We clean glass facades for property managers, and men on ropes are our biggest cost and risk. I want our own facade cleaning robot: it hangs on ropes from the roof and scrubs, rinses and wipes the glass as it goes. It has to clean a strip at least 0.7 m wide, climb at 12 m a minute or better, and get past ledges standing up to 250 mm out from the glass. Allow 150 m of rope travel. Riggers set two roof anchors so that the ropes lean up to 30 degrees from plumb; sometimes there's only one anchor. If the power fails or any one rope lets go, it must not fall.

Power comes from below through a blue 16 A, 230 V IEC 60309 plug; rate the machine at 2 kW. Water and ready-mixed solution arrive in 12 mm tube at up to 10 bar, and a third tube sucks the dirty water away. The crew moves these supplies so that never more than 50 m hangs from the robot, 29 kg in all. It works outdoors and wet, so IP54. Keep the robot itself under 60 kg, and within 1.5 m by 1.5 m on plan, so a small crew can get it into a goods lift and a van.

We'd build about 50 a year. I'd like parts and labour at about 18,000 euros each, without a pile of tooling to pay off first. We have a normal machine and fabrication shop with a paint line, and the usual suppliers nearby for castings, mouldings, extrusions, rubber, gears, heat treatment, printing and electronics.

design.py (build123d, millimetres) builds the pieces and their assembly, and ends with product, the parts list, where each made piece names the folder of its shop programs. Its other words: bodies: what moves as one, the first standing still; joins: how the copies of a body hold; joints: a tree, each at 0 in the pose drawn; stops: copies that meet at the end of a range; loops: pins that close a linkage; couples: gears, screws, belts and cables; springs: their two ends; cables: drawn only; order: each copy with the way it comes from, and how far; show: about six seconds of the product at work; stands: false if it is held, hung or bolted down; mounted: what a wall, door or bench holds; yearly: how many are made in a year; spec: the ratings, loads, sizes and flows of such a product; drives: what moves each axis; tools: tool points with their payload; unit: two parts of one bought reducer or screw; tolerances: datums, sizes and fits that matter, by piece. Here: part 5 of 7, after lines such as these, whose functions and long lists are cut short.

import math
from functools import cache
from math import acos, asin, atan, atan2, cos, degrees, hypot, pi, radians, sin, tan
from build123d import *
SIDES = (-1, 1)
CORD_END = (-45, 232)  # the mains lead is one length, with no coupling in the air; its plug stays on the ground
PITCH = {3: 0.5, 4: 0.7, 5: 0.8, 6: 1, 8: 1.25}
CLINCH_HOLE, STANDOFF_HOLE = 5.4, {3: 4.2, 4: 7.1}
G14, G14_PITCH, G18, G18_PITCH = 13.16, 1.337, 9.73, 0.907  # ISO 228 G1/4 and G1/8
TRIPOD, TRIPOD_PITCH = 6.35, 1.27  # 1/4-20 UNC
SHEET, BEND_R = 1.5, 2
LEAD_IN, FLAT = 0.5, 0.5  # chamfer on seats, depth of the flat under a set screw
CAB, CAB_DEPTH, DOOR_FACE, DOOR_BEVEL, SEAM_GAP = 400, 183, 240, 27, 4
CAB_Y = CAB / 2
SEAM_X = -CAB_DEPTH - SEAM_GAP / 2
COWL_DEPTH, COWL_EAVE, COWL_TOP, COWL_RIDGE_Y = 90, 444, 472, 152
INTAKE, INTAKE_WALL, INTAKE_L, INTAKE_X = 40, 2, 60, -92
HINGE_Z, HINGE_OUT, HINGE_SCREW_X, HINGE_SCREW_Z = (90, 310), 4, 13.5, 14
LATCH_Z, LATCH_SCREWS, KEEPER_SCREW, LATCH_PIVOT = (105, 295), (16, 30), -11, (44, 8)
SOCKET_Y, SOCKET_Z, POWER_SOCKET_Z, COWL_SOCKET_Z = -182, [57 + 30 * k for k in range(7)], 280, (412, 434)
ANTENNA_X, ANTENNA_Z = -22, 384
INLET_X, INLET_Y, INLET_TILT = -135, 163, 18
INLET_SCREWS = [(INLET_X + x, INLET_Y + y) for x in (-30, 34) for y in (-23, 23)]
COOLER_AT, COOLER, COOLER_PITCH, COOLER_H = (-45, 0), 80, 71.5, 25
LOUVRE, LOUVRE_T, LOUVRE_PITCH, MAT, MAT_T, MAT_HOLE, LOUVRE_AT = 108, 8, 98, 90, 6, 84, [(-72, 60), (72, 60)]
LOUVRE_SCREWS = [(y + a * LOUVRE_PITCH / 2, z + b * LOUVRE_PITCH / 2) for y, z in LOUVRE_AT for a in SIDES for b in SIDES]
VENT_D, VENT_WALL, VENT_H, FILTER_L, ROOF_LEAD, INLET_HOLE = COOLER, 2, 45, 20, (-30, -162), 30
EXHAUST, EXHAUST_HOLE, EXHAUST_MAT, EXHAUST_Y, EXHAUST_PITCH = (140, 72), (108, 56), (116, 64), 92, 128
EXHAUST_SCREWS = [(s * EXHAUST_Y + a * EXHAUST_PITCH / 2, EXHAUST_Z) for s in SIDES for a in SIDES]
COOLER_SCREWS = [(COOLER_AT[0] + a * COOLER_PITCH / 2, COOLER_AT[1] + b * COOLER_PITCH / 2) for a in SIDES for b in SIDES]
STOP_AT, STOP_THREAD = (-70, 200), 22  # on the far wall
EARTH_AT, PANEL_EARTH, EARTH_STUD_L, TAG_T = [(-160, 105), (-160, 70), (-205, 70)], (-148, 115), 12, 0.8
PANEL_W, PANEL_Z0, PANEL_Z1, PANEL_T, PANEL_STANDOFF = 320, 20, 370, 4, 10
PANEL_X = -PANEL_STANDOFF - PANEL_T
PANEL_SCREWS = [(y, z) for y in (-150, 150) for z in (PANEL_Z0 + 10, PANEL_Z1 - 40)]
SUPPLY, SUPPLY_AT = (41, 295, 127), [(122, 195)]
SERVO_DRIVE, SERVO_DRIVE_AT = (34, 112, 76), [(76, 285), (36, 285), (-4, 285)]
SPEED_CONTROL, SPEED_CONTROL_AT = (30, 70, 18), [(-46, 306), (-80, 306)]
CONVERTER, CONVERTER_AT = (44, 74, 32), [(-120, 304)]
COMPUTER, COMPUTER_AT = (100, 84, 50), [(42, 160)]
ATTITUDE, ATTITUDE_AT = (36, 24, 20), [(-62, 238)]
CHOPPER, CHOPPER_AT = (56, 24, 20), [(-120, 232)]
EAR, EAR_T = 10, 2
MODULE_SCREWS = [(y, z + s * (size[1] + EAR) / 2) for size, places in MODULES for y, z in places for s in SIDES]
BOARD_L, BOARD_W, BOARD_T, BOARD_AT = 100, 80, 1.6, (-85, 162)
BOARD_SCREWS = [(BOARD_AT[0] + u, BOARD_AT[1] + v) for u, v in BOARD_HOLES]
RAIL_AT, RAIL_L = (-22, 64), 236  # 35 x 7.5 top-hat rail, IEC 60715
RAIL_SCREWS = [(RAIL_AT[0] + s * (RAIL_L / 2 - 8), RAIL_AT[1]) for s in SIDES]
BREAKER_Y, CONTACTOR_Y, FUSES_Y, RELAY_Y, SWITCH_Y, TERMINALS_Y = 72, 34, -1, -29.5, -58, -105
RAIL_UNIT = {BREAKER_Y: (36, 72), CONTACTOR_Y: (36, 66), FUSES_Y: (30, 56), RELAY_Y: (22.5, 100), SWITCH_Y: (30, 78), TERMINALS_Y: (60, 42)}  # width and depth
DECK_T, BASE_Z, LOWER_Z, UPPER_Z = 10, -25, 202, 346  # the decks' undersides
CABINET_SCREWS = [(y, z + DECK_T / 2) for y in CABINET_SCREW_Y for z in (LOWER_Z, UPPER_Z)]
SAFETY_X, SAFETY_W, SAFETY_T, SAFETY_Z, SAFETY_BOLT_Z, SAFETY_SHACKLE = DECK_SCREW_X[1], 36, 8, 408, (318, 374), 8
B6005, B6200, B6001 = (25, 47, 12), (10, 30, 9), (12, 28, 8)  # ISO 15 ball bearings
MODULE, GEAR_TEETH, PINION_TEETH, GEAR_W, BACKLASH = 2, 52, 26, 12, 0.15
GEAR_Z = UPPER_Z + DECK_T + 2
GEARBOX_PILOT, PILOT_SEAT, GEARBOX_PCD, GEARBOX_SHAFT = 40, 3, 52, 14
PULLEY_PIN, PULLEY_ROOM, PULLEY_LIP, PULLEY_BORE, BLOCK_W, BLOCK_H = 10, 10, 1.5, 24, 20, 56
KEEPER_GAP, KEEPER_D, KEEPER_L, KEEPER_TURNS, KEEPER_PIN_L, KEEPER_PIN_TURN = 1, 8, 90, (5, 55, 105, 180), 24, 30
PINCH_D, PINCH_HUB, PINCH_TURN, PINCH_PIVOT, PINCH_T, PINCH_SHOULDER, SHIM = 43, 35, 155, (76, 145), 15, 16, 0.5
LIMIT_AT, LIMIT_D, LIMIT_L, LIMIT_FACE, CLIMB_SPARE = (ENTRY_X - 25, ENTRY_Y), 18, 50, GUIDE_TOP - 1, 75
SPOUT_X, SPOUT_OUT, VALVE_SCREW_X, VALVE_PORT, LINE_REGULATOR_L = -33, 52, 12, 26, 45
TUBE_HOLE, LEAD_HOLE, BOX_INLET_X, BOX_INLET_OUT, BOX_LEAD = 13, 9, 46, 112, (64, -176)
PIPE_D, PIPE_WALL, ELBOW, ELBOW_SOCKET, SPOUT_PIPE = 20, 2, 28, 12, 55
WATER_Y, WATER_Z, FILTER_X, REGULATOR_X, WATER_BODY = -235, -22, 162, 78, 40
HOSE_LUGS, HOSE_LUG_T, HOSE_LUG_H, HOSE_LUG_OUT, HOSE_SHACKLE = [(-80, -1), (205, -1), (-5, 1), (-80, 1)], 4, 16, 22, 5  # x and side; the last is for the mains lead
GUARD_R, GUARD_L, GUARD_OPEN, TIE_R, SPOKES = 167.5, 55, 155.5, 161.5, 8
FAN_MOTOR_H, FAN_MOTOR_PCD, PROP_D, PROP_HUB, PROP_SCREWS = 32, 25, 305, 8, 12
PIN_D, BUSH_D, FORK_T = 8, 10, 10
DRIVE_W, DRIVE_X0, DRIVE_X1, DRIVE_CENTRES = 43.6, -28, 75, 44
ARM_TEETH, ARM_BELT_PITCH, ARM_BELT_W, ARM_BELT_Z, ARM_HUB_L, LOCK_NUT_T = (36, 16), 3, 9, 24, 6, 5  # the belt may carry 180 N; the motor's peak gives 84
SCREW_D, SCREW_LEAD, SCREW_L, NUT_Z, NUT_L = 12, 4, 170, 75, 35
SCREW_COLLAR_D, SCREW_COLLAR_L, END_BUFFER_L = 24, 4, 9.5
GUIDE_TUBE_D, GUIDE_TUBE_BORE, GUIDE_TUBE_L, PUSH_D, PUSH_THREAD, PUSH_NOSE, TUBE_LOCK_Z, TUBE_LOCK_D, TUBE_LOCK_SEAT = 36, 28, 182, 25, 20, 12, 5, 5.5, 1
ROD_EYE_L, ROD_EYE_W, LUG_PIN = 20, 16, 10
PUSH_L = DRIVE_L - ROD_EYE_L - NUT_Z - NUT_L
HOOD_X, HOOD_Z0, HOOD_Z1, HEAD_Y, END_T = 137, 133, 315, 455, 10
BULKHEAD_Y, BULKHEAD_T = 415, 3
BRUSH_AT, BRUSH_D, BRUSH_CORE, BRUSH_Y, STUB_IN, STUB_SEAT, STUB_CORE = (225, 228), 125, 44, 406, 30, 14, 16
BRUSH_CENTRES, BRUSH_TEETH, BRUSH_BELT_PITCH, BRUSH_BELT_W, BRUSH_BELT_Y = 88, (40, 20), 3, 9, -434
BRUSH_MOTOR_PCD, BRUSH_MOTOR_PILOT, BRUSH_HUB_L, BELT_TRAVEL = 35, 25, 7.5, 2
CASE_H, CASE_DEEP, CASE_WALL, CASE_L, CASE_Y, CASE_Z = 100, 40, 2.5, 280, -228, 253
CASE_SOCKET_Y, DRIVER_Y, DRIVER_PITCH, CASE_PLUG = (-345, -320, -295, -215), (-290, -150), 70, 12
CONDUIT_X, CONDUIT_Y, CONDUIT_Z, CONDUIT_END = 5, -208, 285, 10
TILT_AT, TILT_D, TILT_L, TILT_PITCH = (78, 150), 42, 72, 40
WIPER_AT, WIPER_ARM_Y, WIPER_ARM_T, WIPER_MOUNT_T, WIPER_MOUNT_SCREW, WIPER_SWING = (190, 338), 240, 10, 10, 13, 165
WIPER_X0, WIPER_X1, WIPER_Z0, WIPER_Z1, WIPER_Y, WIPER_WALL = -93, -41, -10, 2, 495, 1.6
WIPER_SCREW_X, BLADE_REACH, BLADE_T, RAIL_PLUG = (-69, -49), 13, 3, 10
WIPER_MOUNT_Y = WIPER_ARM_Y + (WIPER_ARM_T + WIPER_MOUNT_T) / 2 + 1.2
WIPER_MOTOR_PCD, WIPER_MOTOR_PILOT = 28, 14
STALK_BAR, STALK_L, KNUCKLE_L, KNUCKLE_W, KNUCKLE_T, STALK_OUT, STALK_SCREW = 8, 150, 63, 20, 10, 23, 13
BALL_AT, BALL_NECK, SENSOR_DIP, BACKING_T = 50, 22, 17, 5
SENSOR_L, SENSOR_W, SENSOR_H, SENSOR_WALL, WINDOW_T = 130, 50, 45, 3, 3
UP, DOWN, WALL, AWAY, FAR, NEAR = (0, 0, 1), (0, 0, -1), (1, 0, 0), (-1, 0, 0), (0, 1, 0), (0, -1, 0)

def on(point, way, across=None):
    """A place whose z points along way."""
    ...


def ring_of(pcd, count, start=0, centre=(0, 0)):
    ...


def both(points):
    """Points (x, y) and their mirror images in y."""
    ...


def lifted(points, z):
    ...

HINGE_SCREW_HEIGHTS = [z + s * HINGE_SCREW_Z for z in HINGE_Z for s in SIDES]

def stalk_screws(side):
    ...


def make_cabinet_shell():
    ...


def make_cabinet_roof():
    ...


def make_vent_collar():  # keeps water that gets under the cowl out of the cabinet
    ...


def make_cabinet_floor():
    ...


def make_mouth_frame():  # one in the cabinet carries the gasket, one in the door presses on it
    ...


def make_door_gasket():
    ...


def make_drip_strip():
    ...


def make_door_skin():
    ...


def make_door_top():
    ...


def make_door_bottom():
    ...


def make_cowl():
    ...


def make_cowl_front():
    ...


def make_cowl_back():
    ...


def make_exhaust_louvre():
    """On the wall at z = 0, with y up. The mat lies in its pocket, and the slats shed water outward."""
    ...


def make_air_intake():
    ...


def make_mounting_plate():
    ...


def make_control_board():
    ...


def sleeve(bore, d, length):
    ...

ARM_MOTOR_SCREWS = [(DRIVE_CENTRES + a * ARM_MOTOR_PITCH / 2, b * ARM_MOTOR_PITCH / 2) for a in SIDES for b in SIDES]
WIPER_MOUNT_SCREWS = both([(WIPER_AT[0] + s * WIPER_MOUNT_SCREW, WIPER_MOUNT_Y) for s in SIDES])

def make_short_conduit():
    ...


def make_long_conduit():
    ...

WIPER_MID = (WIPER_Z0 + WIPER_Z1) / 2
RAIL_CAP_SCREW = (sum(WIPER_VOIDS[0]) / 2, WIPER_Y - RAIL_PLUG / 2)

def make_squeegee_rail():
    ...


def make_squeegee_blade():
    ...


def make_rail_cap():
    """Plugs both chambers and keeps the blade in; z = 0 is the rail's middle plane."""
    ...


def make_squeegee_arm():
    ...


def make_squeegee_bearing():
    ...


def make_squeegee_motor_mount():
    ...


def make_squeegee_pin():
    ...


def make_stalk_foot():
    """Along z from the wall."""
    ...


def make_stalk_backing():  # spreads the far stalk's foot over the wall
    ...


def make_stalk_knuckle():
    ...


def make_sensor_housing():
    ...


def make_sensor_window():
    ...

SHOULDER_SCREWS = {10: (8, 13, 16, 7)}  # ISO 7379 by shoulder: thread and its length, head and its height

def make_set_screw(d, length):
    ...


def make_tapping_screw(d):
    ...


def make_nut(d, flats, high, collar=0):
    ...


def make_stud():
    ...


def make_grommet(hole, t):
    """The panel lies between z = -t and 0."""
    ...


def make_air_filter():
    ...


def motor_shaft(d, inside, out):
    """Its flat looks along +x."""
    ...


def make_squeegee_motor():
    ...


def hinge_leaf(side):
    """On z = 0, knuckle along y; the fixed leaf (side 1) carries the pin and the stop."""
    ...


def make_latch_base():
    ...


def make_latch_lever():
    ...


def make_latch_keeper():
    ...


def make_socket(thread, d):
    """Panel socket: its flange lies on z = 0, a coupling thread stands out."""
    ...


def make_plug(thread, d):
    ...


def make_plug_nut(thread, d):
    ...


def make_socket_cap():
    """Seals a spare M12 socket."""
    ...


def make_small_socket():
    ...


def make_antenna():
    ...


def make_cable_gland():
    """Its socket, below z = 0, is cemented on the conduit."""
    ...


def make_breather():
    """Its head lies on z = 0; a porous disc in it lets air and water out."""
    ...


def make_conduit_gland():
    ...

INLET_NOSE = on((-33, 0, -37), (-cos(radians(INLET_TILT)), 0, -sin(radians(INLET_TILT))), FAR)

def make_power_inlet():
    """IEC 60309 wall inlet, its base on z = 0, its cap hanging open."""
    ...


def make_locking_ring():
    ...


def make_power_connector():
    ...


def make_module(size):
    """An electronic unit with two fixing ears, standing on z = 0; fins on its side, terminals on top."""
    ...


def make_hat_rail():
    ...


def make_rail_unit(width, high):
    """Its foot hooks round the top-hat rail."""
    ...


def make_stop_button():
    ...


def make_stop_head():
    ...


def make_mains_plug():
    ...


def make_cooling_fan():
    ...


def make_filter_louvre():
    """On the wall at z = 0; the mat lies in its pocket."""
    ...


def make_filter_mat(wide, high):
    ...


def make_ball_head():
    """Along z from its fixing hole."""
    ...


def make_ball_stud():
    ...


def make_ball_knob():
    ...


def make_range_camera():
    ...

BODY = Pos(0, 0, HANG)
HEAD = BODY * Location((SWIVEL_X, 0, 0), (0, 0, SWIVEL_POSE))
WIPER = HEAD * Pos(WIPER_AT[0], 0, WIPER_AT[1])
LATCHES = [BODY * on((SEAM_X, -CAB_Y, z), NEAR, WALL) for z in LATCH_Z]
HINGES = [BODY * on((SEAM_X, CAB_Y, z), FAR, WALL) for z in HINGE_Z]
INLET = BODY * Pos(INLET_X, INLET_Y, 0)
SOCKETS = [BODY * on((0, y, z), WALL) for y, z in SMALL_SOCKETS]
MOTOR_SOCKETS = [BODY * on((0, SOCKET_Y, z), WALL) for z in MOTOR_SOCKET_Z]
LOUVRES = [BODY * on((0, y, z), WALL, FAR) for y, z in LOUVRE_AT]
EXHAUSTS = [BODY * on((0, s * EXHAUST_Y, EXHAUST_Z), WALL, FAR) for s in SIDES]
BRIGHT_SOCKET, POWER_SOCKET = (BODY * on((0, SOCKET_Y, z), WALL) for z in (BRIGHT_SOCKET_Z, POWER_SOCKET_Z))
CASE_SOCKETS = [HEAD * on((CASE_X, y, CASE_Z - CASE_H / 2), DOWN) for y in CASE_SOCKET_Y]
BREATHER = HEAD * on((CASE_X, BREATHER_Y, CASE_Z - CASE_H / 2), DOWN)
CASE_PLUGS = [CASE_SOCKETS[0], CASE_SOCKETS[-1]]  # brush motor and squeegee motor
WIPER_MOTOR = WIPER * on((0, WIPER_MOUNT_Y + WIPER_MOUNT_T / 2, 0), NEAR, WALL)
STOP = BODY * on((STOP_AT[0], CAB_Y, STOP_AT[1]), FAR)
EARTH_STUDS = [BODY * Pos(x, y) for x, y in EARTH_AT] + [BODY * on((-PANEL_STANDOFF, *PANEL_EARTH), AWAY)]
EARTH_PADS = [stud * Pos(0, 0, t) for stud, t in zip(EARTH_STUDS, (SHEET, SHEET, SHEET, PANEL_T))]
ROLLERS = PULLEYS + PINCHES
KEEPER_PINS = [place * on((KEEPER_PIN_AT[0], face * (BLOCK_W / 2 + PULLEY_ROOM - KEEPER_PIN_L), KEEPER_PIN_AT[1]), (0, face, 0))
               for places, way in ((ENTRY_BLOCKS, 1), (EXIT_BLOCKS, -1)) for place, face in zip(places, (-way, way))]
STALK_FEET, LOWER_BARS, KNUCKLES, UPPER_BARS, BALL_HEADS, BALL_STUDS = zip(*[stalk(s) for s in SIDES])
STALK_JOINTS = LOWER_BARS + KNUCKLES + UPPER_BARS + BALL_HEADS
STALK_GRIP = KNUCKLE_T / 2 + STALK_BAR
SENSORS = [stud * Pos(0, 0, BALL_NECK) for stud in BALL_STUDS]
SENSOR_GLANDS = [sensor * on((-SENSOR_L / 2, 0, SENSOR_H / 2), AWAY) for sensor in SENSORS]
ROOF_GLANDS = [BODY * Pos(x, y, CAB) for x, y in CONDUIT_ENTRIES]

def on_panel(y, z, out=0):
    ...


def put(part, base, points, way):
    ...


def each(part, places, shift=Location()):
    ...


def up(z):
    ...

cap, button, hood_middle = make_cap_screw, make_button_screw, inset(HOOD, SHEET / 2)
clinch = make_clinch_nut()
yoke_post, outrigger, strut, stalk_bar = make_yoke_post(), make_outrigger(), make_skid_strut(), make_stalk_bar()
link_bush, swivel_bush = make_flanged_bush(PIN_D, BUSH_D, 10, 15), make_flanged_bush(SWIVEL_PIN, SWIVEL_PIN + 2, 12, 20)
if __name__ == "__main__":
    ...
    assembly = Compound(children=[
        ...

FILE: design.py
        BREATHER * make_breather(),  # Breather-1
        BREATHER * on((0, 0, -CASE_WALL), DOWN) * make_nut(12, 15, 3),  # Breather nut-1
        *each(make_plug(12, 19), CASE_PLUGS, up(18)),  # Case plug
        *each(make_plug_nut(12, 19), CASE_PLUGS, up(38)),  # Case plug nut
        *each(make_socket_cap(), CASE_SOCKETS[1:-1], up(18)),  # Socket cap
        HEAD * on((CONDUIT_X + ELBOW - ELBOW_SOCKET, CONDUIT_Y, CONDUIT_Z), WALL) * make_short_conduit(),  # Short conduit-1
        HEAD * on((CONDUIT_X, CONDUIT_Y + ELBOW - ELBOW_SOCKET, CONDUIT_Z), FAR) * make_long_conduit(),  # Long conduit-1
        HEAD * on((CONDUIT_X, CONDUIT_END, CONDUIT_Z), FAR, WALL) * make_cable_gland(),  # Cable gland-1
        # squeegee
        WIPER * make_squeegee_rail(),  # Squeegee rail-1
        WIPER * Pos(WIPER_X0, 0, WIPER_MID) * make_squeegee_blade(),  # Squeegee blade-1
        *each(make_rail_cap(), [WIPER * Location((0, s * WIPER_Y, WIPER_MID), (90 - 90 * s, 0, 0)) for s in SIDES]),  # Rail cap
        *put(make_tapping_screw(2.9), WIPER, lifted(both([RAIL_CAP_SCREW]), WIPER_Z1), UP),  # Rail cap screw
        *each(make_squeegee_arm(), [WIPER * Pos(0, s * WIPER_ARM_Y) for s in SIDES]),  # Squeegee arm
        *put(button(4, 10), WIPER, lifted(both([(x, WIPER_ARM_Y) for x in WIPER_SCREW_X]), WIPER_Z1 - WIPER_WALL), DOWN),  # Squeegee screw

        *put(make_set_screw(4, 6), WIPER, [(0, -WIPER_ARM_Y, PIN_D / 2 + 6), (0, WIPER_ARM_Y, PIN_D / 2 - FLAT + 6)], UP),  # Squeegee set screw
        WIPER * Pos(0, -WIPER_MOUNT_Y) * make_squeegee_bearing(),  # Squeegee bearing-1
        WIPER * on((0, WIPER_MOUNT_T / 2 - WIPER_MOUNT_Y, 0), FAR) * link_bush,  # Squeegee bush-1
        WIPER * on((0, -WIPER_MOUNT_Y - WIPER_MOUNT_T / 2 - 0.3, 0), NEAR) * make_squeegee_pin(),  # Squeegee pin-1
        WIPER * Pos(0, WIPER_MOUNT_Y) * make_squeegee_motor_mount(),  # Squeegee motor mount-1
        *put(button(4, 10), HEAD, lifted(WIPER_MOUNT_SCREWS, HOOD_Z1 - SHEET), DOWN),  # Mount screw
        WIPER_MOTOR * make_squeegee_motor(),  # Squeegee motor-1
        WIPER_MOTOR * Rot(0, 0, 90) * motor_shaft(PIN_D, 19.9, 21),  # Squeegee motor shaft-1
        *put(cap(3, 12), WIPER_MOTOR, lifted(ring_of(WIPER_MOTOR_PCD, 4), WIPER_MOUNT_T - 3.5), UP),  # Squeegee motor screw
        # cabinet
        BODY * make_cabinet_shell(),  # Cabinet shell-1
        BODY * up(CAB - SHEET) * make_cabinet_roof(),  # Cabinet roof-1
        BODY * make_cabinet_floor(),  # Cabinet floor-1
        BODY * Pos(*COOLER_AT, CAB) * make_vent_collar(),  # Vent collar-1
        BODY * on((*ROOF_LEAD, CAB - SHEET), DOWN) * make_grommet(LEAD_HOLE, SHEET),  # Roof grommet-1
        INLET * up(SHEET) * make_grommet(INLET_HOLE, SHEET),  # Floor grommet-1
        *each(make_mouth_frame(), [BODY * Pos(x, 0, CAB / 2) for x in (-CAB_DEPTH, -CAB_DEPTH - SEAM_GAP - SHEET)]),  # Mouth frame
        BODY * Pos(SEAM_X, 0, CAB) * make_drip_strip(),  # Drip strip-1
        *each(make_filter_louvre(), LOUVRES),  # Filter louvre
        *each(make_filter_mat(MAT, MAT), LOUVRES),  # Filter mat
        *put(clinch, BODY, [(-SHEET, y, z) for y, z in LOUVRE_SCREWS], AWAY),  # Filter nut
        *put(button(4, 12), BODY, [(LOUVRE_T, y, z) for y, z in LOUVRE_SCREWS], WALL),  # Filter screw
        *each(make_exhaust_louvre(), EXHAUSTS),  # Exhaust louvre
        *each(make_filter_mat(*EXHAUST_MAT), EXHAUSTS),  # Exhaust mat
        *put(clinch, BODY, [(-SHEET, y, z) for y, z in EXHAUST_SCREWS], AWAY),  # Exhaust nut
        *put(button(4, 12), BODY, [(LOUVRE_T, y, z) for y, z in EXHAUST_SCREWS], WALL),  # Exhaust screw
        BODY * Pos(-CAB_DEPTH, 0, CAB / 2) * make_door_gasket(),  # Door gasket-1
        BODY * make_cowl(),  # Cowl-1
        BODY * Pos(-COWL_DEPTH, 0) * make_cowl_front(),  # Cowl front-1
        BODY * Pos(-SHEET, 0) * make_cowl_back(),  # Cowl back-1
        BODY * Pos(INTAKE_X, INTAKE / 2 - CAB_Y) * make_air_intake(),  # Air intake-1
        BODY * Pos(INTAKE_X, INTAKE / 2 - CAB_Y) * make_air_filter(),  # Air filter-1
        *put(cap(5, 14), BODY, [(-SHEET, y, z) for y, z in CABINET_SCREWS], AWAY),  # Cabinet screw
        BODY * make_door_skin(),  # Door skin-1
        BODY * make_door_bottom(),  # Door bottom-1
        BODY * up(CAB - SHEET) * make_door_top(),  # Door top-1
        *each(make_stud(), EARTH_STUDS),  # Earth stud
        *each(make_nut(4, 7, 3.2, 1.8), EARTH_PADS, up(2 * TAG_T)),  # Earth nut
        *each(sleeve(4.3, 8, TAG_T), EARTH_PADS),  # Earth washer
        *each(sleeve(4.3, 8, TAG_T), EARTH_PADS, up(TAG_T)),  # Earth tag
        STOP * make_stop_button(),  # Stop button-1
        STOP * make_stop_head(),  # Stop button head-1
        STOP * on((0, 0, -SHEET), DOWN) * make_nut(STOP_THREAD, 27, 6),  # Stop button nut-1
        *put(clinch, BODY, [(SEAM_X + x, SHEET - CAB_Y, z) for z in LATCH_Z for x in LATCH_SCREWS], FAR),  # Latch nut
        *put(clinch, BODY, [(SEAM_X + KEEPER_SCREW, SHEET - CAB_Y, z) for z in LATCH_Z], FAR),  # Keeper nut
        *put(clinch, BODY, [(SEAM_X + s * HINGE_SCREW_X, CAB_Y - SHEET, z) for s in SIDES for z in HINGE_SCREW_HEIGHTS], NEAR),  # Hinge nut
        *put(clinch, BODY, [(x, y + SHEET, z) for x, y, z in stalk_screws(-1)], FAR),  # Stalk foot nut
        *put(clinch, BODY, lifted(COOLER_SCREWS, CAB), UP),  # Cooler nut
        *each(hinge_leaf(1), HINGES),  # Fixed leaf
        *each(hinge_leaf(-1), HINGES),  # Door leaf
        *put(button(4, 8), BODY, [(SEAM_X + s * HINGE_SCREW_X, CAB_Y + 3, z) for s in SIDES for z in HINGE_SCREW_HEIGHTS], FAR),  # Hinge screw
        *each(make_latch_base(), LATCHES),  # Latch base
        *each(make_latch_lever(), LATCHES),  # Latch lever
        *each(make_latch_keeper(), LATCHES),  # Latch keeper
        *[latch * Pos(x, 0, 3) * button(4, 8) for latch in LATCHES for x in LATCH_SCREWS],  # Latch screw
        *each(button(4, 8), LATCHES, Pos(KEEPER_SCREW, 0, 3)),  # Keeper screw
        INLET * make_power_inlet(),  # Power inlet-1
        INLET * INLET_NOSE * make_locking_ring(),  # Locking ring-1
        INLET * INLET_NOSE * make_power_connector(),  # Power connector-1
        Pos(*CORD_END) * make_mains_plug(),  # Mains plug-1
        *put(button(4, 10), BODY, lifted(INLET_SCREWS, SHEET), UP),  # Inlet screw
        *each(make_socket(13, 19), SOCKETS),  # Socket
        *each(make_plug(13, 19), SOCKETS, up(18)),  # Plug
        *each(make_plug_nut(13, 19), SOCKETS, up(38)),  # Plug nut
        *each(make_socket(17, 22), MOTOR_SOCKETS),  # Motor socket
        *each(make_plug(17, 22), MOTOR_SOCKETS, up(18)),  # Motor plug
        *each(make_plug_nut(17, 22), MOTOR_SOCKETS, up(38)),  # Motor plug nut
        BRIGHT_SOCKET * make_socket(13, 16),  # Sensor socket-1
        BRIGHT_SOCKET * up(18) * make_plug(13, 18),  # Sensor plug-1
        BRIGHT_SOCKET * up(38) * make_plug_nut(13, 17),  # Sensor plug nut-1
        *each(make_nut(13, 17, 3), SOCKETS + [BRIGHT_SOCKET], on((0, 0, -SHEET), DOWN)),  # Socket nut
        POWER_SOCKET * make_socket(17, 26),  # Power socket-1
        POWER_SOCKET * up(18) * make_plug(17, 26),  # Power plug-1
        POWER_SOCKET * up(38) * make_plug_nut(17, 26),  # Power plug nut-1
        *each(make_nut(17, 22, 3), [POWER_SOCKET, *MOTOR_SOCKETS], on((0, 0, -SHEET), DOWN)),  # Power socket nut
        *put(make_small_socket(), BODY, [(0, SOCKET_Y, z) for z in COWL_SOCKET_Z], WALL),  # Cowl socket
        BODY * on((ANTENNA_X, -CAB_Y, ANTENNA_Z), NEAR) * make_antenna(),  # Antenna-1
        BODY * on((ANTENNA_X, SHEET - CAB_Y, ANTENNA_Z), FAR) * make_nut(8, 10, 2),  # Antenna nut-1
        *each(make_conduit_gland(), ROOF_GLANDS + SENSOR_GLANDS),  # Conduit gland
        *each(make_nut(20, 26, 4), [g * up(-SHEET) for g in ROOF_GLANDS] + [g * up(-SENSOR_WALL) for g in SENSOR_GLANDS], on((0, 0, 0), DOWN)),  # Gland nut
        BODY * Pos(*COOLER_AT, CAB - SHEET) * make_cooling_fan(),  # Cooling fan-1
        *put(button(4, 30), BODY, lifted(COOLER_SCREWS, CAB - SHEET - COOLER_H), DOWN),  # Cooler screw
        # electrics
        *put(sleeve(4, STANDOFF_HOLE[4], PANEL_STANDOFF), BODY, [(0, y, z) for y, z in PANEL_SCREWS], AWAY),  # Plate standoff
        BODY * Pos(PANEL_X, 0) * make_mounting_plate(),  # Mounting plate-1
        *[on_panel(y, z) * button(4, 10) for y, z in PANEL_SCREWS],  # Plate screw
        *[on_panel(y, z) * make_module(SUPPLY) for y, z in SUPPLY_AT],  # Power supply
        *[on_panel(y, z) * make_module(SERVO_DRIVE) for y, z in SERVO_DRIVE_AT],  # Servo drive
        *[on_panel(y, z) * make_module(SPEED_CONTROL) for y, z in SPEED_CONTROL_AT],  # Speed controller
        *[on_panel(y, z) * make_module(CONVERTER) for y, z in CONVERTER_AT],  # Converter
        *[on_panel(y, z) * make_module(COMPUTER) for y, z in COMPUTER_AT],  # Vision computer
        *[on_panel(y, z) * make_module(ATTITUDE) for y, z in ATTITUDE_AT],  # Inertial sensor
        *[on_panel(y, z) * make_module(CHOPPER) for y, z in CHOPPER_AT],  # Brake chopper
        *[on_panel(y, z, EAR_T) * button(4, 6) for y, z in MODULE_SCREWS],  # Module screw
        on_panel(*RAIL_AT) * make_hat_rail(),  # Hat rail-1
        *[on_panel(y, z, 1) * button(4, 5) for y, z in RAIL_SCREWS],  # Hat rail screw
        on_panel(BREAKER_Y, RAIL_AT[1]) * make_rail_unit(*RAIL_UNIT[BREAKER_Y]),  # Breaker-1
        on_panel(CONTACTOR_Y, RAIL_AT[1]) * make_rail_unit(*RAIL_UNIT[CONTACTOR_Y]),  # Contactor-1
        on_panel(FUSES_Y, RAIL_AT[1]) * make_rail_unit(*RAIL_UNIT[FUSES_Y]),  # Fuse block-1
        on_panel(RELAY_Y, RAIL_AT[1]) * make_rail_unit(*RAIL_UNIT[RELAY_Y]),  # Safety relay-1
        on_panel(SWITCH_Y, RAIL_AT[1]) * make_rail_unit(*RAIL_UNIT[SWITCH_Y]),  # Network switch-1
        on_panel(TERMINALS_Y, RAIL_AT[1]) * make_rail_unit(*RAIL_UNIT[TERMINALS_Y]),  # Terminal blocks-1
        *[on_panel(y, z, -PANEL_T) * sleeve(3, STANDOFF_HOLE[3], 10) for y, z in BOARD_SCREWS],  # Board standoff
        on_panel(*BOARD_AT, 10 - PANEL_T) * make_control_board(),  # Control board-1
        *[on_panel(y, z, 10 - PANEL_T + BOARD_T) * button(3, 8) for y, z in BOARD_SCREWS],  # Board screw
        # sensor stalks
        *each(make_stalk_foot(), STALK_FEET),  # Stalk foot
        STALK_FEET[1] * up(-SHEET - BACKING_T) * make_stalk_backing(),  # Stalk backing-1
        *[foot * Pos(0, s * STALK_SCREW, 6) * cap(4, 12) for foot in STALK_FEET for s in SIDES],  # Stalk foot screw
        *[place * Pos(s * (KNUCKLE_T + STALK_BAR) / 2, 0) * stalk_bar for place in LOWER_BARS + UPPER_BARS for s in SIDES],  # Stalk bar
        *each(make_stalk_knuckle(), KNUCKLES),  # Stalk knuckle
        *each(button(4, 35), STALK_JOINTS, on((-STALK_GRIP, 0, 0), AWAY)),  # Stalk screw
        *each(make_nut(4, 7, 3.2, 1.8), STALK_JOINTS, on((STALK_GRIP, 0, 0), WALL)),  # Stalk nut
        *each(make_ball_head(), BALL_HEADS),  # Ball head
        *each(make_ball_knob(), BALL_HEADS, on((-13, 0, BALL_AT - 14), AWAY)),  # Ball knob
        *each(make_ball_stud(), BALL_STUDS),  # Ball stud
        *each(make_sensor_housing(), SENSORS),  # Sensor housing
        *each(make_range_camera(), SENSORS, up(SENSOR_WALL)),  # Range camera
        *each(make_sensor_window(), SENSORS, Pos(SENSOR_L / 2, 0, SENSOR_H / 2)),  # Sensor window
    ])


# ---------------------------------------------------------------- the product

BLUE, BLACK, BRIGHT, GREY, STEEL = "#1aa5dc paint", "#1d1e21 paint", "aluminium", "#b4b8b7 paint", "stainless steel"
AL, AL_SHEET, AL_PROFILE, INOX = "aluminium 6061-T6", "aluminium 5052-H32", "aluminium 6063-T6", "stainless steel 303"
RING_BLUE, CERAMIC = "#1f62c8 plastic", "#2b2b2e plastic"


def spot(place, x=0, y=0, z=0):
    return [round(v, 3) for v in (place * Pos(x, y, z)).position]


def aim(place, way=UP):
    return [round(v, 5) for v in (place * Pos(*way)).position - place.position]


def thread(d, start, end, male=False, pitch=None):
    """start and end are points, or heights on the z axis."""
    start, end = ([0, 0, p] if isinstance(p, (int, float)) else list(p) for p in (start, end))
    return {"male": male, "d": d, "pitch": pitch or PITCH[d], "from": start, "to": end}


def threads(d, points, way, depth):
    return [thread(d, p, tuple(Vector(p) + Vector(way) * depth)) for p in points]


def made(material, finish, *names, **more):
    return {name: {"folder": name.lower().replace(" ", "_"), "material": material, "finish": finish, **more} for name in names}


def standard(size, *names, finish=STEEL):
    return {name: {"bought": size, "finish": finish} for name in names}


def bought(what, material, finish, grams, *holes, **more):
    return {"bought": what, "material": material, "finish": finish, "grams": grams, **({"threads": list(holes)} if holes else {}), **more}


def connector(names, what, d, finishes, grams):
    """Panel socket, cable plug and the plug's gland nut."""
    return dict(zip(names, [
        bought(f"{what}, panel socket", "PA6", finishes[0], grams, thread(d, 0, -9, True, 1), thread(d - 2, 18, 24, True, 1)),
        bought(f"{what}, cable plug", "PA6", finishes[1], grams, thread(d - 2, 0, 6, False, 1), thread(d - 2, 20, 27, True, 1)),
        bought(f"{what}, cable plug", "PA6", finishes[2], grams / 2, thread(d - 2, 0, 7, False, 1))]))


def pulley_piece(profile, teeth, bore, hub, hub_l, belt, grams):
    z = -belt / 2 - 1.5 - hub_l / 2
    return bought(f"toothed pulley {profile}, {teeth} teeth, for a {belt} mm belt, bore {bore}, hub {hub} x {hub_l}", AL, BRIGHT, grams, thread(3, (bore / 2, 0, z), (hub / 2, 0, z)))


def shackle(name, d, rating, bow, pin):
    what = f"D shackle {d} mm with screw pin, wired shut, {rating}"
    return {f"{name} shackle": bought(what, STEEL, STEEL, bow, thread(d, (0, -d, 0), (0, -2 * d, 0))), f"{name} shackle pin": bought(what, STEEL, STEEL, pin, thread(d, -d, -2 * d, True))}


def shoulder_piece(d, length, grams):
    size, reach, _, _ = SHOULDER_SCREWS[d]
    return bought(f"shoulder screw {d} x {length}, M{size}, ISO 7379, thread lock", STEEL, STEEL, grams, thread(size, -length, -length - reach, True))


def water_piece(what, grams):
    half = WATER_BODY / 2
    return bought(what, "PA6-GF30", "black plastic", grams, *[thread(G14, (s * half, 0, 0), (s * (half - 9), 0, 0), False, G14_PITCH) for s in SIDES],
                  *threads(4, [(s * 12, half, 12) for s in SIDES], NEAR, 9), thread(G18, (0, -half, 6), (0, 8 - half, 6), False, G18_PITCH))


CLIMBER_MOTOR = "brushless servo gear motor 48 V 400 W, planetary 25:1, 28 N m at its output, with multi-turn absolute encoder and spring brake, IP65"
ARM_MOTOR = "brushless servo motor 42 mm 48 V 100 W 0.32 N m with multi-turn absolute encoder and brake 0.4 N m, IP65"
FAN_MOTOR = "brushless outrunner motor 4014, 180 KV, 48 V 500 W, sealed, with Hall sensors"
BRUSH_GEAR_MOTOR = "brushless planetary gear motor 42 mm 48 V 100 W, 3.7:1, 1 N m, with Hall encoder, IP67"
WIPER_GEAR_MOTOR = "planetary gear motor 36 mm 24 V, 12 rpm, 3 N m, with absolute output encoder and suppression capacitors, IP65"
BALL_SCREW = "stainless ball screw and round nut 12 x 4, thread 170 long, 3 kN, with end buffer"
HINGE, LATCH, BALL = "butt hinge 48 x 40 with a stop at 110 degrees, black stainless steel", "flexible draw latch 72 x 24 with keeper", "mini ball head 1/4-20 with clamp knob"
FEED_VALVE = "push-in non-return valve G1/8, tube 8"  # neither liquid runs back into the other's line
DRAIN_FITTING = "push-in fitting G1/8 with sealing ring, tube 8, for vacuum"
STOP_BUTTON = "latching emergency stop button, 22 mm hole, two NC contacts, IP65"
MAINS_PLUG = "IEC 60309 connector 16 A 230 V 2P+E, IP67"
LOUVRE_FILTER = "louvred inlet filter for an 84 square cut-out, with G3 mat, IP54"

PIECES = {
    **made(AL_SHEET, BLUE, "Cabinet shell", "Cabinet roof", "Cabinet floor", "Mouth frame", "Door skin", "Door top", "Door bottom", "Cowl", "Cowl front", "Cowl back"),
    **made(AL_PROFILE, BLUE, "Air intake", "Vent collar"),
    **made(AL_SHEET, BRIGHT, "Mounting plate", "Bulkhead"),
    **made(AL_SHEET, BLACK, "Gear cover", "Belly", "Belly back", "Regulator bracket", "Guard ring"),
    **made(AL_SHEET, GREY, "Hood"),
    **made(AL, BLACK, "Side plate", "Upper deck", "Lower deck", "Base deck", "Pulley block", "Safety lug", "Rope outlet", "Skid", "Skid strut", "Foot bar",
           "Outrigger", "Fan bracket", "Root plate", "Drive housing", "Drive plate", "Guide tube", "Wrist cheek", "Swivel bar", "Spring bar",
           "Yoke plate", "Yoke post", "Stalk foot"),
    **made(AL, "black anodised aluminium", "Push tube", threads=[thread(PUSH_THREAD, 0, PUSH_NOSE + 3, False, 1), thread(PUSH_THREAD, PUSH_L, PUSH_L - PUSH_NOSE - 3, False, 1)]),
    **made(AL, BRIGHT, "Rod eye", threads=[thread(PUSH_THREAD, -ROD_EYE_L - 2, -ROD_EYE_L - PUSH_NOSE, True, 1)]),
    **made(AL, "#44464b paint", "Fan grille"),
    **made(AL, BRIGHT, "Traction sheave", "Idler sheave", "Sheave sleeve", "Gear spacer", "Idler spacer", "Idler sleeve", "Upper link", "Lower link", "Lug spacer", "Wrist coupler",
           "Short spring post", "Long spring post", "Squeegee arm", "Squeegee bearing", "Squeegee motor mount", "Stalk bar", "Stalk knuckle", "Stalk backing",
           "Idler axle", "Guide pulley", "Rope guide", "Hood stiffener", "Roller block"),
    **made(AL, GREY, "Near end plate", "Far end plate", "Drain boss"),
    **made(AL_PROFILE, BRIGHT, "Spray rail", "Driver case", "Squeegee rail"),
    **made(INOX, STEEL, "Pitch pin", "Cross pin", "Swivel pin", "Brush stub", "Squeegee pin", "Wheel eccentric"),
    **made("stainless steel 420", STEEL, "Link pin"),
    **made("stainless steel 304", STEEL, "Gear washer"),
    **made("steel C45", "zinc steel", "Sheave gear", "Climber pinion"),
    **made("acetal (POM)", "#2a6fe0 plastic", "Edge roller"),
    **made("PA12", GREY, "Near valve box", "Far valve box", "Rail cap"),
    **made("PA12", BLACK, "Case cap", "Nip guard", "Exhaust louvre"),
    **made("PA12", BLUE, "Sensor housing"),
    **made("PVC", "white plastic", "Spout pipe", "Short conduit", "Long conduit"),
    **made("rubber EPDM", "black rubber", "Splash lip", "Side skirt", "Squeegee blade"),
    **made("foam", "black rubber", "Door gasket"),
    **made("acrylic", "clear", "Sensor window"),
    **made("FR4", "green", "Control board"),
    **made("alloy steel 42CrMo4", "zinc steel", "Sheave shaft"),  # bought quenched and tempered
    **made(AL, BRIGHT, "Pinch roller", "Pinch lever", "Near pinch block", "Far pinch block"),
    **made("stainless steel 304", STEEL, "Pinch spring", "Pitch spring"),
    **made(AL, BLACK, "Hose lug", "Motor spider"),
    **made(AL_PROFILE, BLACK, "Pitch bracket"),
    **made(AL_SHEET, GREY, "Near end band", "Far end band", "Belt cover"),
    **made("rubber EPDM", "black rubber", "Gutter seal", "Drip strip"),
    **made("mild steel S235", "zinc steel", "Striker plate"),

    **standard("ISO4762 M3x16, thread lock", "Fan motor screw"),
    **standard("ISO4762 M3x12, thread lock", "Propeller screw", "Squeegee motor screw"),
    **standard("ISO4762 M4x12, thread lock", "Cheek screw", "Tilt screw", "Stalk foot screw", "Guide screw"),
    **standard("ISO4762 M4x14, thread lock", "Outlet screw"),
    **standard("ISO4762 M4x20, thread lock", "Short post screw"),
    **standard("ISO4762 M4x30, thread lock", "Housing screw", "Long post screw"),
    **standard("ISO4762 M4x10, thread lock", "Spring seat screw"),
    **standard("ISO4762 M5x10, thread lock", "Bracket top screw"),
    **standard("ISO4762 M5x12, thread lock", "Coupler screw"),
    **standard("ISO4762 M5x14, thread lock", "Gearbox screw", "Cabinet screw", "Entry block screw", "Keeper bar screw"),
    **standard("ISO4762 M5x16, thread lock", "Deck screw", "Yoke screw"),
    **standard("ISO4762 M5x20, thread lock", "Lower deck screw", "Upper deck screw", "Root top screw", "Root foot screw"),
    **standard("ISO4762 M6x16, thread lock", "Foot screw", "Buffer screw"),
    **standard("ISO4762 M6x20, thread lock", "Outrigger screw"),
    **standard("ISO4762 M8x25", "Safety bolt"),
    **standard("ISO7380 M3x8, thread lock", "Brush motor screw", "Board screw"),
    **standard("ISO7380 M3x10, thread lock", "Arm motor screw"),
    **standard("ISO7380 M4x5, thread lock", "Hat rail screw"),
    **standard("ISO7380 M4x6, thread lock", "Module screw", "Belt cover screw"),
    **standard("ISO7380 M4x8, thread lock", "Hinge screw", "Latch screw", "Keeper screw"),
    **standard("ISO7380 M4x10", "Valve screw", "Regulator screw"),
    **standard("ISO7380 M4x10, thread lock", "Cover screw", "Bulkhead screw", "Mount screw", "Inlet screw", "Plate screw", "Squeegee screw"),
    **standard("ISO7380 M4x12, thread lock", "Driver screw", "End top screw", "End back screw"),
    **standard("ISO7380 M4x12, nylon patch", "Filter screw", "Exhaust screw", "Nip guard screw"),  # a liquid lock would crack the plastic
    **standard("ISO7380 M4x12", "Case screw", "Resistor screw"),
    **standard("ISO7380 M4x20, thread lock", "Roller screw", "End face screw", "Front grille screw", "Rear grille screw"),
    **standard("ISO7380 M4x30, thread lock", "Cooler screw"),
    **standard("ISO7380 M4x35", "Stalk screw"),
    **standard("ISO7380 M5x16, thread lock", "Bracket screw", "Gear screw"),
    **standard("ISO7380 M5x10, thread lock", "Bracket foot screw"),
    **standard("ISO7380 M5x25, thread lock", "Link screw"),
    **standard("ISO7380 M6x16, thread lock", "Swivel screw"),
    **standard("ISO4017 M5x20, nylon patch", "Wheel screw"),  # a spanner reaches them through the hood's mouth
    **standard("ISO4026 M3x4, thread lock", "Arm pulley screw", "Brush pulley screw"),
    **standard("ISO4026 M4x6, thread lock", "Squeegee set screw"),
    **standard("ISO4026 M5x10, thread lock", "Tube lock screw"),
    **standard("TAPPING 2.9x9.5", "Case cap screw", "Rail cap screw"),
    **standard("TAPPING 4.2x13", "Box screw", "Regulator foot screw"),
    **standard("ISO10511 M4", "Stalk nut", "Case nut", "Resistor nut", "Earth nut"),
    **standard("ISO7040 M8", "Safety nut"),
    **standard("ISO2338 4x12", "Root dowel", "Coupler dowel", "Swivel dowel"),
    **standard("ISO2338 4x24", "Keeper pin"),
    **standard("ISO2338 8x35", "Pinch pin"),
    **standard("CLINCH M4", "Latch nut", "Keeper nut", "Hinge nut", "Stalk foot nut", "Cooler nut", "Belt cover nut", "Filter nut", "Exhaust nut"),
    **standard("STANDOFF M4x10", "Plate standoff"),
    **standard("STANDOFF M3x10", "Board standoff"),
    **standard("STUD M4x12", "Earth stud"),
    **standard("DIN6799 6", "Pin clip", "Pitch clip"),
    **standard("BEARING 6005, sealed", "Sheave bearing inner", "Sheave bearing outer"),
    **standard("BEARING 6005, sealed, C3", "Idler bearing inner", "Idler bearing outer"),
    **standard("BEARING 6200, sealed, C3", "Pulley bearing inner", "Pulley bearing outer"),
    **standard("BEARING 6200, sealed, stainless", "Screw bearing inner", "Screw bearing outer"),
    **standard("BEARING 6001, sealed, stainless", "Brush bearing inner", "Brush bearing outer"),

    "Rope hook": bought("screw link 6 mm, long, 20 kN", STEEL, STEEL, 35),
    **shackle("Safety", SAFETY_SHACKLE, "breaks at 25 kN", 45, 20),
    **shackle("Hose", HOSE_SHACKLE, "160 kg", 11, 5),
    "Snap hook": bought("snap hook DIN 5299 C, 60 x 6, 120 kg", STEEL, STEEL, 28),
    "Limit switch": bought("inductive proximity switch M18 x 50, flush, range 12, 24 V, break contact, IP67", STEEL, STEEL, 40, thread(LIMIT_D, -1, 3 - LIMIT_L, True, 1)),
    "Limit switch nut": bought("panel nut M18 x 1", STEEL, STEEL, 7, thread(LIMIT_D, 0, 4, False, 1)),
    "Striker buffer": bought("cellular polyurethane buffer 30 x 50, bore 4", "foam", "black rubber", 17),
    "Rope clamp": bought("two-part screw-down stopper for 4 mm fibre rope, holds 2 kN", AL, BRIGHT, 30),
    "Guide eyelet": bought("flanged eyelet of polished alumina, 8 x 16 x 16, with a bell mouth", "ceramic", CERAMIC, 9),
    "Fairlead": bought("flanged eyelet of polished alumina, 6 x 12 x 13", "ceramic", CERAMIC, 4),
    "Keeper bar": bought("round standoff M5 x 90, female-female, 8 across", AL, BRIGHT, 9, thread(5, 0, KEEPER_L)),
    "Sheave key": bought("parallel key DIN6885 A 8 x 7 x 25", "steel C45", "steel", 10),
    "Gear key": bought("parallel key DIN6885 A 8 x 7 x 18", "steel C45", "steel", 7),
    **{name: bought("shim ring 10 x 16 x 0.5, DIN 988", STEEL, STEEL, 0.5) for name in ("Pulley shim", "Pinch shim")},
    "Pulley screw": shoulder_piece(PULLEY_PIN, PULLEY_ROOM, 22),
    "Pinch pivot": shoulder_piece(PULLEY_PIN, PINCH_SHOULDER, 26),
    "Climber motor": bought(CLIMBER_MOTOR, "aluminium", BLACK, 2550, *threads(5, lifted(ring_of(GEARBOX_PCD, 4, 45), 0), DOWN, 12)),
    "Climber motor shaft": bought(CLIMBER_MOTOR, "steel", "steel", 70, thread(5, GEAR_Z + GEAR_W - UPPER_Z - 0.5, GEAR_Z + GEAR_W - UPPER_Z - 13.5)),
    "Water valve": bought("solenoid valve 2/2 normally closed, 24 V 5 W, 8 mm push-in ports, 10 bar", "PA6-GF30", "black plastic", 110, *threads(4, [(s * VALVE_SCREW_X, 0, 0) for s in SIDES], UP, 10)),
    "Solution regulator": bought("in-line water pressure regulator, preset to 3 bar, 10 bar, stem and push-in port 8", "acetal (POM)", "white plastic", 18),
    "Elbow": bought("PVC conduit elbow 20 mm", "PVC", "white plastic", 14),
    "Pressure regulator": water_piece("water pressure regulator G1/4, 10 to 3 bar", 110),
    "Water filter": water_piece("water strainer G1/4, 100 micron, with bowl", 90),
    "Gauge": bought("pressure gauge 40 mm, G1/8 back entry, 10 bar", STEEL, "black plastic", 40, thread(G18, 0, -7, True, G18_PITCH)),
    "Gauge dial": bought("pressure gauge 40 mm, G1/8 back entry, 10 bar", "acrylic", "white plastic", 3),
    "Nipple": bought("double nipple G1/4 with union", STEEL, STEEL, 60, thread(G14, 0, -8, True, G14_PITCH), thread(G14, FILTER_X - REGULATOR_X - WATER_BODY, FILTER_X - REGULATOR_X - WATER_BODY + 8, True, G14_PITCH)),
    "Flow sensor": bought("turbine flow sensor G1/4 to 8 mm push-in, 24 V", "acetal (POM)", "white plastic", 35, thread(G14, 0, -8, True, G14_PITCH)),
    "Inlet fitting": bought("push-in fitting G1/4, tube 12", STEEL, STEEL, 22, thread(G14, 0, -8, True, G14_PITCH)),
    "Inlet collet": bought("push-in fitting G1/4, tube 12", "acetal (POM)", RING_BLUE, 1),
    "Feed valve": bought(FEED_VALVE, STEEL, STEEL, 24, thread(G18, 0, -6.5, True, G18_PITCH)),
    "Feed collet": bought(FEED_VALVE, "acetal (POM)", RING_BLUE, 1),
    "Hose coupler": bought("quick coupler, hose 12 to tube 8, 10 bar", "brass", "brass", 45),
    "Coupler collet": bought("quick coupler, hose 12 to tube 8, 10 bar", "acetal (POM)", RING_BLUE, 1),
    "Coupler tie": bought("cable tie 7.6 x 200, weatherproof", "PA6", "black plastic", 1.5, flexible=True),
    **{f"{side} link tie": bought("cable tie 4.8 x 120, weatherproof", "PA6", "black plastic", 0.6, flexible=True) for side in ("Near", "Far", "Upper")},
    "Lead clip": bought("nylon P-clip 6 mm, 10 wide, M4, black", "PA6", "black plastic", 0.65, flexible=True),
    "Edge trim": bought("rubber edge channel for 4 mm plate, 455 long", "rubber EPDM", "black rubber", 14),
    "Air filter": bought("filter foam 37 x 37 x 20, 30 ppi", "foam", "black rubber", 1),
    "Mains plug": bought("IEC 60309 plug 16 A 230 V 2P+E, IP67", "PA6", RING_BLUE, 130),
    "Drain fitting": bought(DRAIN_FITTING, STEEL, STEEL, 14, thread(G18, 0, -6.5, True, G18_PITCH)),
    "Drain collet": bought(DRAIN_FITTING, "acetal (POM)", RING_BLUE, 1),
    "Cable gland": bought("cable gland with a socket for 20 mm PVC conduit, cable 6 to 10, IP68", "PVC", "white plastic", 9),
    "Breather": bought("breather drain M12 x 1 with sealing ring, IP66", "PA6", "black plastic", 2, thread(12, 0, -7, True, 1)),
    "Tube grommet": bought("grommet for a 13 hole in 2.5 wall", "rubber EPDM", "black rubber", 0.6),
    "Belly grommet": bought("grommet for a 9 hole in 2 wall", "rubber EPDM", "black rubber", 0.4),
    "Hood grommet": bought("grommet for a 9 hole in 1.5 wall", "rubber EPDM", "black rubber", 0.4),
    "Box grommet": bought("grommet for a 9 hole in 2.5 wall", "rubber EPDM", "black rubber", 0.4),
    "Roof grommet": bought("membrane grommet for a 9 hole in 1.5 wall", "rubber EPDM", "black rubber", 0.4),
    "Floor grommet": bought("grommet for a 30 hole in 1.5 wall", "rubber EPDM", "black rubber", 1.5),
    "Skirt spacer": bought("spacer sleeve 4.3 x 8 x 2.5", AL, BRIGHT, 0.2),
    "Spring washer": bought("wide washer M4, 12 x 1", STEEL, STEEL, 0.8),
    "Earth tag": bought("tinned ring tag M4 for 2.5 mm2", "copper", "tin", 0.3),
    "Earth washer": bought("serrated lock washer DIN 6798 A, M4", STEEL, STEEL, 0.2),
    "Stop button": bought(STOP_BUTTON, "PA6", "black plastic", 25, thread(STOP_THREAD, 0, -13, True, 1.5)),
    "Stop button head": bought(STOP_BUTTON, "PA6", "red plastic", 14),
    "Stop button nut": bought("fixing ring M22 x 1.5", "PA6", "grey plastic", 2, thread(STOP_THREAD, 0, 6, False, 1.5)),
    "Nozzle": bought("deflector nozzle G1/8, flat jet, 0.3 l/min at 3 bar", "acetal (POM)", "white plastic", 2, thread(G18, 0, -5, True, G18_PITCH)),
    "Rail plug": bought("screw plug G1/8 with seal", STEEL, STEEL, 7, thread(G18, 0, -7, True, G18_PITCH)),
    "Skid plug": bought("ribbed tube plug for 25 x 1.5 tube", "HDPE", "black plastic", 4),
    "Guard tie": bought("round standoff M4 x 55, female-female, 8 across", AL, BLACK, 6, thread(4, 0, GUARD_L)),
    "Bulkhead standoff": bought("hexagon standoff M4 x 30, female-female", AL, BRIGHT, 3, thread(4, 0, HEAD_Y - END_T - BULKHEAD_Y)),
    "Fan stator": bought(FAN_MOTOR, "aluminium", "copper", 105, *threads(3, lifted(ring_of(FAN_MOTOR_PCD, 4), 0), UP, 5)),
    "Fan rotor": bought(FAN_MOTOR, "aluminium", BLACK, 70, *threads(3, lifted(ring_of(PROP_SCREWS, 2, 90), FAN_MOTOR_H), DOWN, 5.5)),
    "Near propeller": bought("carbon propeller 12 x 6, three blades, right hand", "carbon composite", "black plastic", 24),
    "Far propeller": bought("carbon propeller 12 x 6, three blades, left hand", "carbon composite", "black plastic", 24),
    "Arm buffer": bought("cylindrical rubber buffer 25 x 13, 90 Shore A, with a moulded-in washer for a sunk M6 screw", "rubber EPDM", "black rubber", 8),
    **{name: bought("flanged plain bush 8 x 10 x 10, flange 15, plastic", "filled pa6 with solid lubricant", "dark grey plastic", 0.6) for name in ("Link bush", "Housing bush", "Squeegee bush", "Pitch bush")},
    "Eye bush": bought("flanged plain bush 10 x 12 x 7, flange 18, plastic", "filled pa6 with solid lubricant", "dark grey plastic", 0.6),
    "Swivel bush": bought("flanged plain bush 12 x 14 x 12, flange 20, plastic", "filled pa6 with solid lubricant", "dark grey plastic", 1),
    "Guide bush": bought("flanged plain bush 25 x 28 x 16.5, flange 31, plastic", "filled pa6 with solid lubricant", "dark grey plastic", 4),
    "Rod wiper": bought("rod wiper 25 x 32 x 5/7, nitrile lip in a press-in case", "rubber", "black rubber", 5),

    "Arm motor": bought(ARM_MOTOR, "aluminium", BLACK, 730, *threads(3, [(x - DRIVE_CENTRES, y, 0) for x, y in ARM_MOTOR_SCREWS], UP, 6.5)),
    "Arm motor shaft": bought(ARM_MOTOR, "steel", "steel", 8),
    "Ball screw": bought(BALL_SCREW, "stainless steel 420", "bright steel", 150, thread(SCREW_D, SCREW_COLLAR_L + END_BUFFER_L, SCREW_L, True, SCREW_LEAD), thread(B6200[0], -B6200[2], -B6200[2] - LOCK_NUT_T, True, 1)),
    "Screw lock nut": bought("round bearing lock nut M10 x 1, 16 x 5, thread lock", STEEL, STEEL, 5, thread(B6200[0], 0, LOCK_NUT_T, False, 1)),
    "End buffer": bought(BALL_SCREW, "TPE", "black rubber", 4),
    "Ball nut": bought(BALL_SCREW, "stainless steel 420", "grey steel", 110, thread(SCREW_D, 0, NUT_L + PUSH_NOSE, False, SCREW_LEAD), thread(PUSH_THREAD, NUT_L, NUT_L + PUSH_NOSE, True, 1)),
    "Screw pulley": pulley_piece("3GT without flanges", ARM_TEETH[0], 8, 16, ARM_HUB_L, ARM_BELT_W, 25),
    "Arm motor pulley": pulley_piece("3GT", ARM_TEETH[1], 5, 13, ARM_HUB_L, ARM_BELT_W, 7),
    "Brush pulley": pulley_piece("HTD 3M", BRUSH_TEETH[0], STUB_SEAT, 24, BRUSH_HUB_L, BRUSH_BELT_W, 38),
    "Brush motor pulley": pulley_piece("HTD 3M", BRUSH_TEETH[1], 8, 16, BRUSH_HUB_L, BRUSH_BELT_W, 10),
    "Arm belt": bought("timing belt 3GT, 9 wide, endless, 168 long", "rubber", "black rubber", 4, flexible=True),
    "Brush belt": bought("timing belt HTD 3M, 9 wide, endless, 267 long", "rubber", "black rubber", 5, flexible=True),
    "Near spring": bought("tension spring 2 x 13 x 120, 2.5 N/mm, stainless", "stainless spring steel 301", "#7a2f28 paint", 35),
    "Far spring": bought("tension spring 2 x 13 x 120, 2.5 N/mm, stainless", "stainless spring steel 301", "#7a2f28 paint", 35),
    "Tilt sensor": bought("two-axis inclinometer, CAN, 24 V, IP67", "aluminium", BRIGHT, 120, *threads(4, [(0, s * TILT_PITCH / 2, 0) for s in SIDES], DOWN, 10)),
    "Brush": bought("roller brush 125 x 812, nylon bristles on an aluminium tube with slotted ends", "PA6", "#2b3038 plastic", 970),
    "Brush pin": bought("spring pin ISO 8752 4 x 40", STEEL, STEEL, 3),
    "Brush motor": bought(BRUSH_GEAR_MOTOR, "aluminium", BRIGHT, 620, *threads(3, lifted(ring_of(BRUSH_MOTOR_PCD, 4), 0), DOWN, 8)),
    "Brush motor shaft": bought(BRUSH_GEAR_MOTOR, "steel", "steel", 19),
    "Squeegee motor": bought(WIPER_GEAR_MOTOR, "steel", BRIGHT, 340, *threads(3, lifted(ring_of(WIPER_MOTOR_PCD, 4), 0), DOWN, 8)),
    "Squeegee motor shaft": bought(WIPER_GEAR_MOTOR, "steel", "steel", 20),
    "Head driver": bought("potted motor driver 12 to 60 V 8 A, CAN", "aluminium", BLACK, 110, *threads(4, [(0, s * DRIVER_PITCH / 2, 0) for s in SIDES], AWAY, 10)),
    **connector(("Case socket", "Case plug", "Case plug nut"), "hybrid circular connector M12, Y-coded, 4 pins of 6 A and 4 for signals, IP67", 12, (RING_BLUE, "black plastic", RING_BLUE), 10),
    "Line connector": bought("in-line circular connector, 8 pins, mated pair, IP67", "PA6", "#2aa7a0 plastic", 9),  # CAN out, CAN back, 24 V, 0 V and the screen
    "Pane wheel": bought("wheel 40 x 8 with a non-marking polyurethane tread on an acetal hub, plain bore 15", "acetal (POM)", "#1d444c plastic", 12),
    **{name: bought("panel nut M12 x 1", "PA6", "black plastic", 0.5, thread(12, 0, 3, False, 1)) for name in ("Case socket nut", "Breather nut")},
    "Socket cap": bought("screw cap for an M12 socket, IP67", "PA6", RING_BLUE, 1, thread(10, 0, 6, False, 1)),
    "Fixed leaf": bought(HINGE, STEEL, BLACK, 28),
    "Door leaf": bought(HINGE, STEEL, BLACK, 22),
    "Latch base": bought(LATCH, "PA6-GF30", "black plastic", 5),
    "Latch lever": bought(LATCH, "rubber EPDM", "black rubber", 16),
    "Latch keeper": bought("keeper for the draw latch", "PA6-GF30", "black plastic", 2),
    "Power inlet": bought("IEC 60309 angled wall inlet 16 A 230 V 2P+E with cap, IP67", "PA6", "#9aa3a4 plastic", 190, *threads(4, [(x - INLET_X, y - INLET_Y, 0) for x, y in INLET_SCREWS], DOWN, 12),
                          thread(44, spot(INLET_NOSE, z=21), spot(INLET_NOSE, z=30), True, 4)),
    "Locking ring": bought(MAINS_PLUG, "PA6", RING_BLUE, 20, thread(44, 22, 30, False, 4)),
    "Power connector": bought(MAINS_PLUG, "PA6", "#aab1b2 plastic", 130),
    **connector(("Socket", "Plug", "Plug nut"), "circular connector SP13, 4 pins, 5 A, IP68", 13, (RING_BLUE, "black plastic", RING_BLUE), 6),
    **connector(("Motor socket", "Motor plug", "Motor plug nut"), "hybrid motor connector M17, 4 pins of 14 A and 5 of 3.6 A, each pair in a coding of its own, IP67", 17, (RING_BLUE, "black plastic", RING_BLUE), 10),
    **connector(("Sensor socket", "Sensor plug", "Sensor plug nut"), "shielded circular connector, 8 pins, IP67", 13, (STEEL,) * 3, 14),
    **connector(("Power socket", "Power plug", "Power plug nut"), "circular connector SP17, 7 pins, 5 A, IP68", 17, (RING_BLUE, "black plastic", RING_BLUE), 10),  # two pins for each pole of the 48 V, and CAN
    "Socket nut": bought("panel nut M13 x 1", "PA6", "black plastic", 1, thread(13, 0, 3, False, 1)),
    "Power socket nut": bought("panel nut M17 x 1", "PA6", "black plastic", 1, thread(17, 0, 3, False, 1)),
    "Cowl socket": bought("circular connector M8, 4 pins, panel socket with plug", "PA6", "#1b3570 plastic", 6, thread(8, 0, -7, True, 0.5)),
    "Antenna": bought("antenna 2.4 GHz on an M8 bulkhead connector", "ASA", "black plastic", 20, thread(8, 0, -7, True, 0.75)),
    "Antenna nut": bought("panel nut M8 x 0.75", STEEL, STEEL, 0.6, thread(8, 0, 2, False, 0.75)),
    "Conduit gland": bought("conduit gland M20 x 1.5 for 16 mm conduit", "PA6", "black plastic", 9, thread(20, 0, -9, True, 1.5)),
    "Gland nut": bought("lock nut M20 x 1.5", "PA6", "black plastic", 2, thread(20, 0, 4, False, 1.5)),
    "Cooling fan": bought("fan 80 x 80 x 25, 24 V 4.3 W, 100 m3/h, 80 Pa, closed corners", "PBT-GF30", "black plastic", 95),
    "Filter louvre": bought(LOUVRE_FILTER, "ASA", "black plastic", 35),
    "Filter mat": bought(LOUVRE_FILTER, "felt", "white plastic", 3),
    "Exhaust mat": bought("G3 filter mat 116 x 64 x 6", "felt", "white plastic", 3),
    "Brake chopper": bought("shunt regulator for a 48 V bus, switches at 54 V, 10 A", "aluminium", "dark grey paint", 45),
    "Brake resistor": bought("brake resistor 12 ohm 200 W in an aluminium case, IP65", "aluminium", BRIGHT, 380),
    "Fuse block": bought("five fuse terminals, 60 V DC: one 7.5 A, four 3 A, rail clip", "PA6", "grey plastic", 60),
    "Power supply": bought("enclosed power supply 230 V to 48 V 2000 W, 42 A, with filter and fan", "aluminium", BRIGHT, 1950),
    "Servo drive": bought("servo drive 48 V 15 A, 30 A peak, CAN, with 24 V logic supply, brake output and safe torque off", "aluminium", "dark grey paint", 280),
    "Speed controller": bought("brushless speed controller 48 V 20 A, CAN", "aluminium", "#b02a22 paint", 55),
    "Converter": bought("DC converter 48 V to 24 V 240 W", "aluminium", BRIGHT, 190),
    "Vision computer": bought("fanless vision computer 24 V 25 W with radio", "aluminium", BLACK, 420),
    "Inertial sensor": bought("inertial sensor, CAN, 24 V", "aluminium", "#d9741a paint", 25),
    "Hat rail": bought("top-hat rail 35 x 7.5, 236 long", "galvanised steel", "zinc steel", 78),
    "Breaker": bought("residual-current breaker with overcurrent trip 230 V 16 A 30 mA, rail clip", "PA6", "white plastic", 190),
    "Contactor": bought("contactor 48 V DC 63 A, coil 24 V 2 W, rail clip", "PA6", "light grey plastic", 210),
    "Safety relay": bought("two-channel safety relay 24 V, four contacts, rail clip", "PA6", "#e3c019 plastic", 140),
    "Network switch": bought("Ethernet switch, 5 ports, 4 with PoE, fed with 24 V, 3 W and 30 W for its ports, rail clip", "PA6", "dark grey plastic", 130),
    "Terminal blocks": bought("terminal blocks 10 mm2, 57 A, with earth terminal and a fuse for each outlet, rail clip", "PA6", "grey plastic", 110),
    "Ball head": bought(BALL, "aluminium", BLACK, 45, thread(5, (-13, 0, BALL_AT - 14), (-5, 0, BALL_AT - 14))),
    "Ball knob": bought(BALL, "aluminium", "#c0281e paint", 4, thread(5, 0, -8, True)),
    "Ball stud": bought(BALL, STEEL, BLACK, 22, thread(TRIPOD, BALL_NECK, BALL_NECK + 9, True, TRIPOD_PITCH)),
    "Range camera": bought("stereo range camera, power over Ethernet, 4 W", "aluminium", BLACK, 120, thread(TRIPOD, 0, 8, False, TRIPOD_PITCH)),
}


def c(name, *numbers):
    """Copies of a piece, by number."""
    return [f"{name}-{k}" for k in numbers or (1,)]


def run(name, last, first=1):
    return c(name, *range(first, last + 1))


def half_of(name, count, k):
    """The copies on side k (1 or 2), of count on each side."""
    return run(name, k * count, (k - 1) * count + 1)


def step(copies, way=None, travel=30, base=BODY, **more):
    return {"put": copies, **({"from": aim(base, way), "travel": travel} if way else {}), **more}


def group(name, first, *steps):
    return {"group": name, "steps": [step(first), *steps]}


PAIR = ((1, NEAR, FAR), (2, FAR, NEAR))  # copy, outward, inward
HUNG = range(1, len(HOSE_LUGS) + 1)  # three hoses and the mains lead


def per_side(steps):
    return [s for k, out, back in PAIR for s in steps(k, out, back)]


def bearing(name, *numbers):
    return c(f"{name} bearing inner", *numbers) + c(f"{name} bearing outer", *numbers)


def pulley_steps(k, piece):
    place = ROLLERS[k - 1]
    return [group(f"pulley {k}", piece, step(bearing("Pulley", k), DOWN, 15, place)),
            *[step(copies, UP, 26, place) for copies in (c("Pulley shim", k), [f"@pulley {k}"], c("Pulley shim", k + len(ROLLERS)), c("Pulley screw", k))]]


def guide_group(k):
    return group(f"guide {k}", c("Pulley block", k), *pulley_steps(k, c("Guide pulley", k)), step(c("Keeper pin", k), UP, 30, KEEPER_PINS[k - 1]))
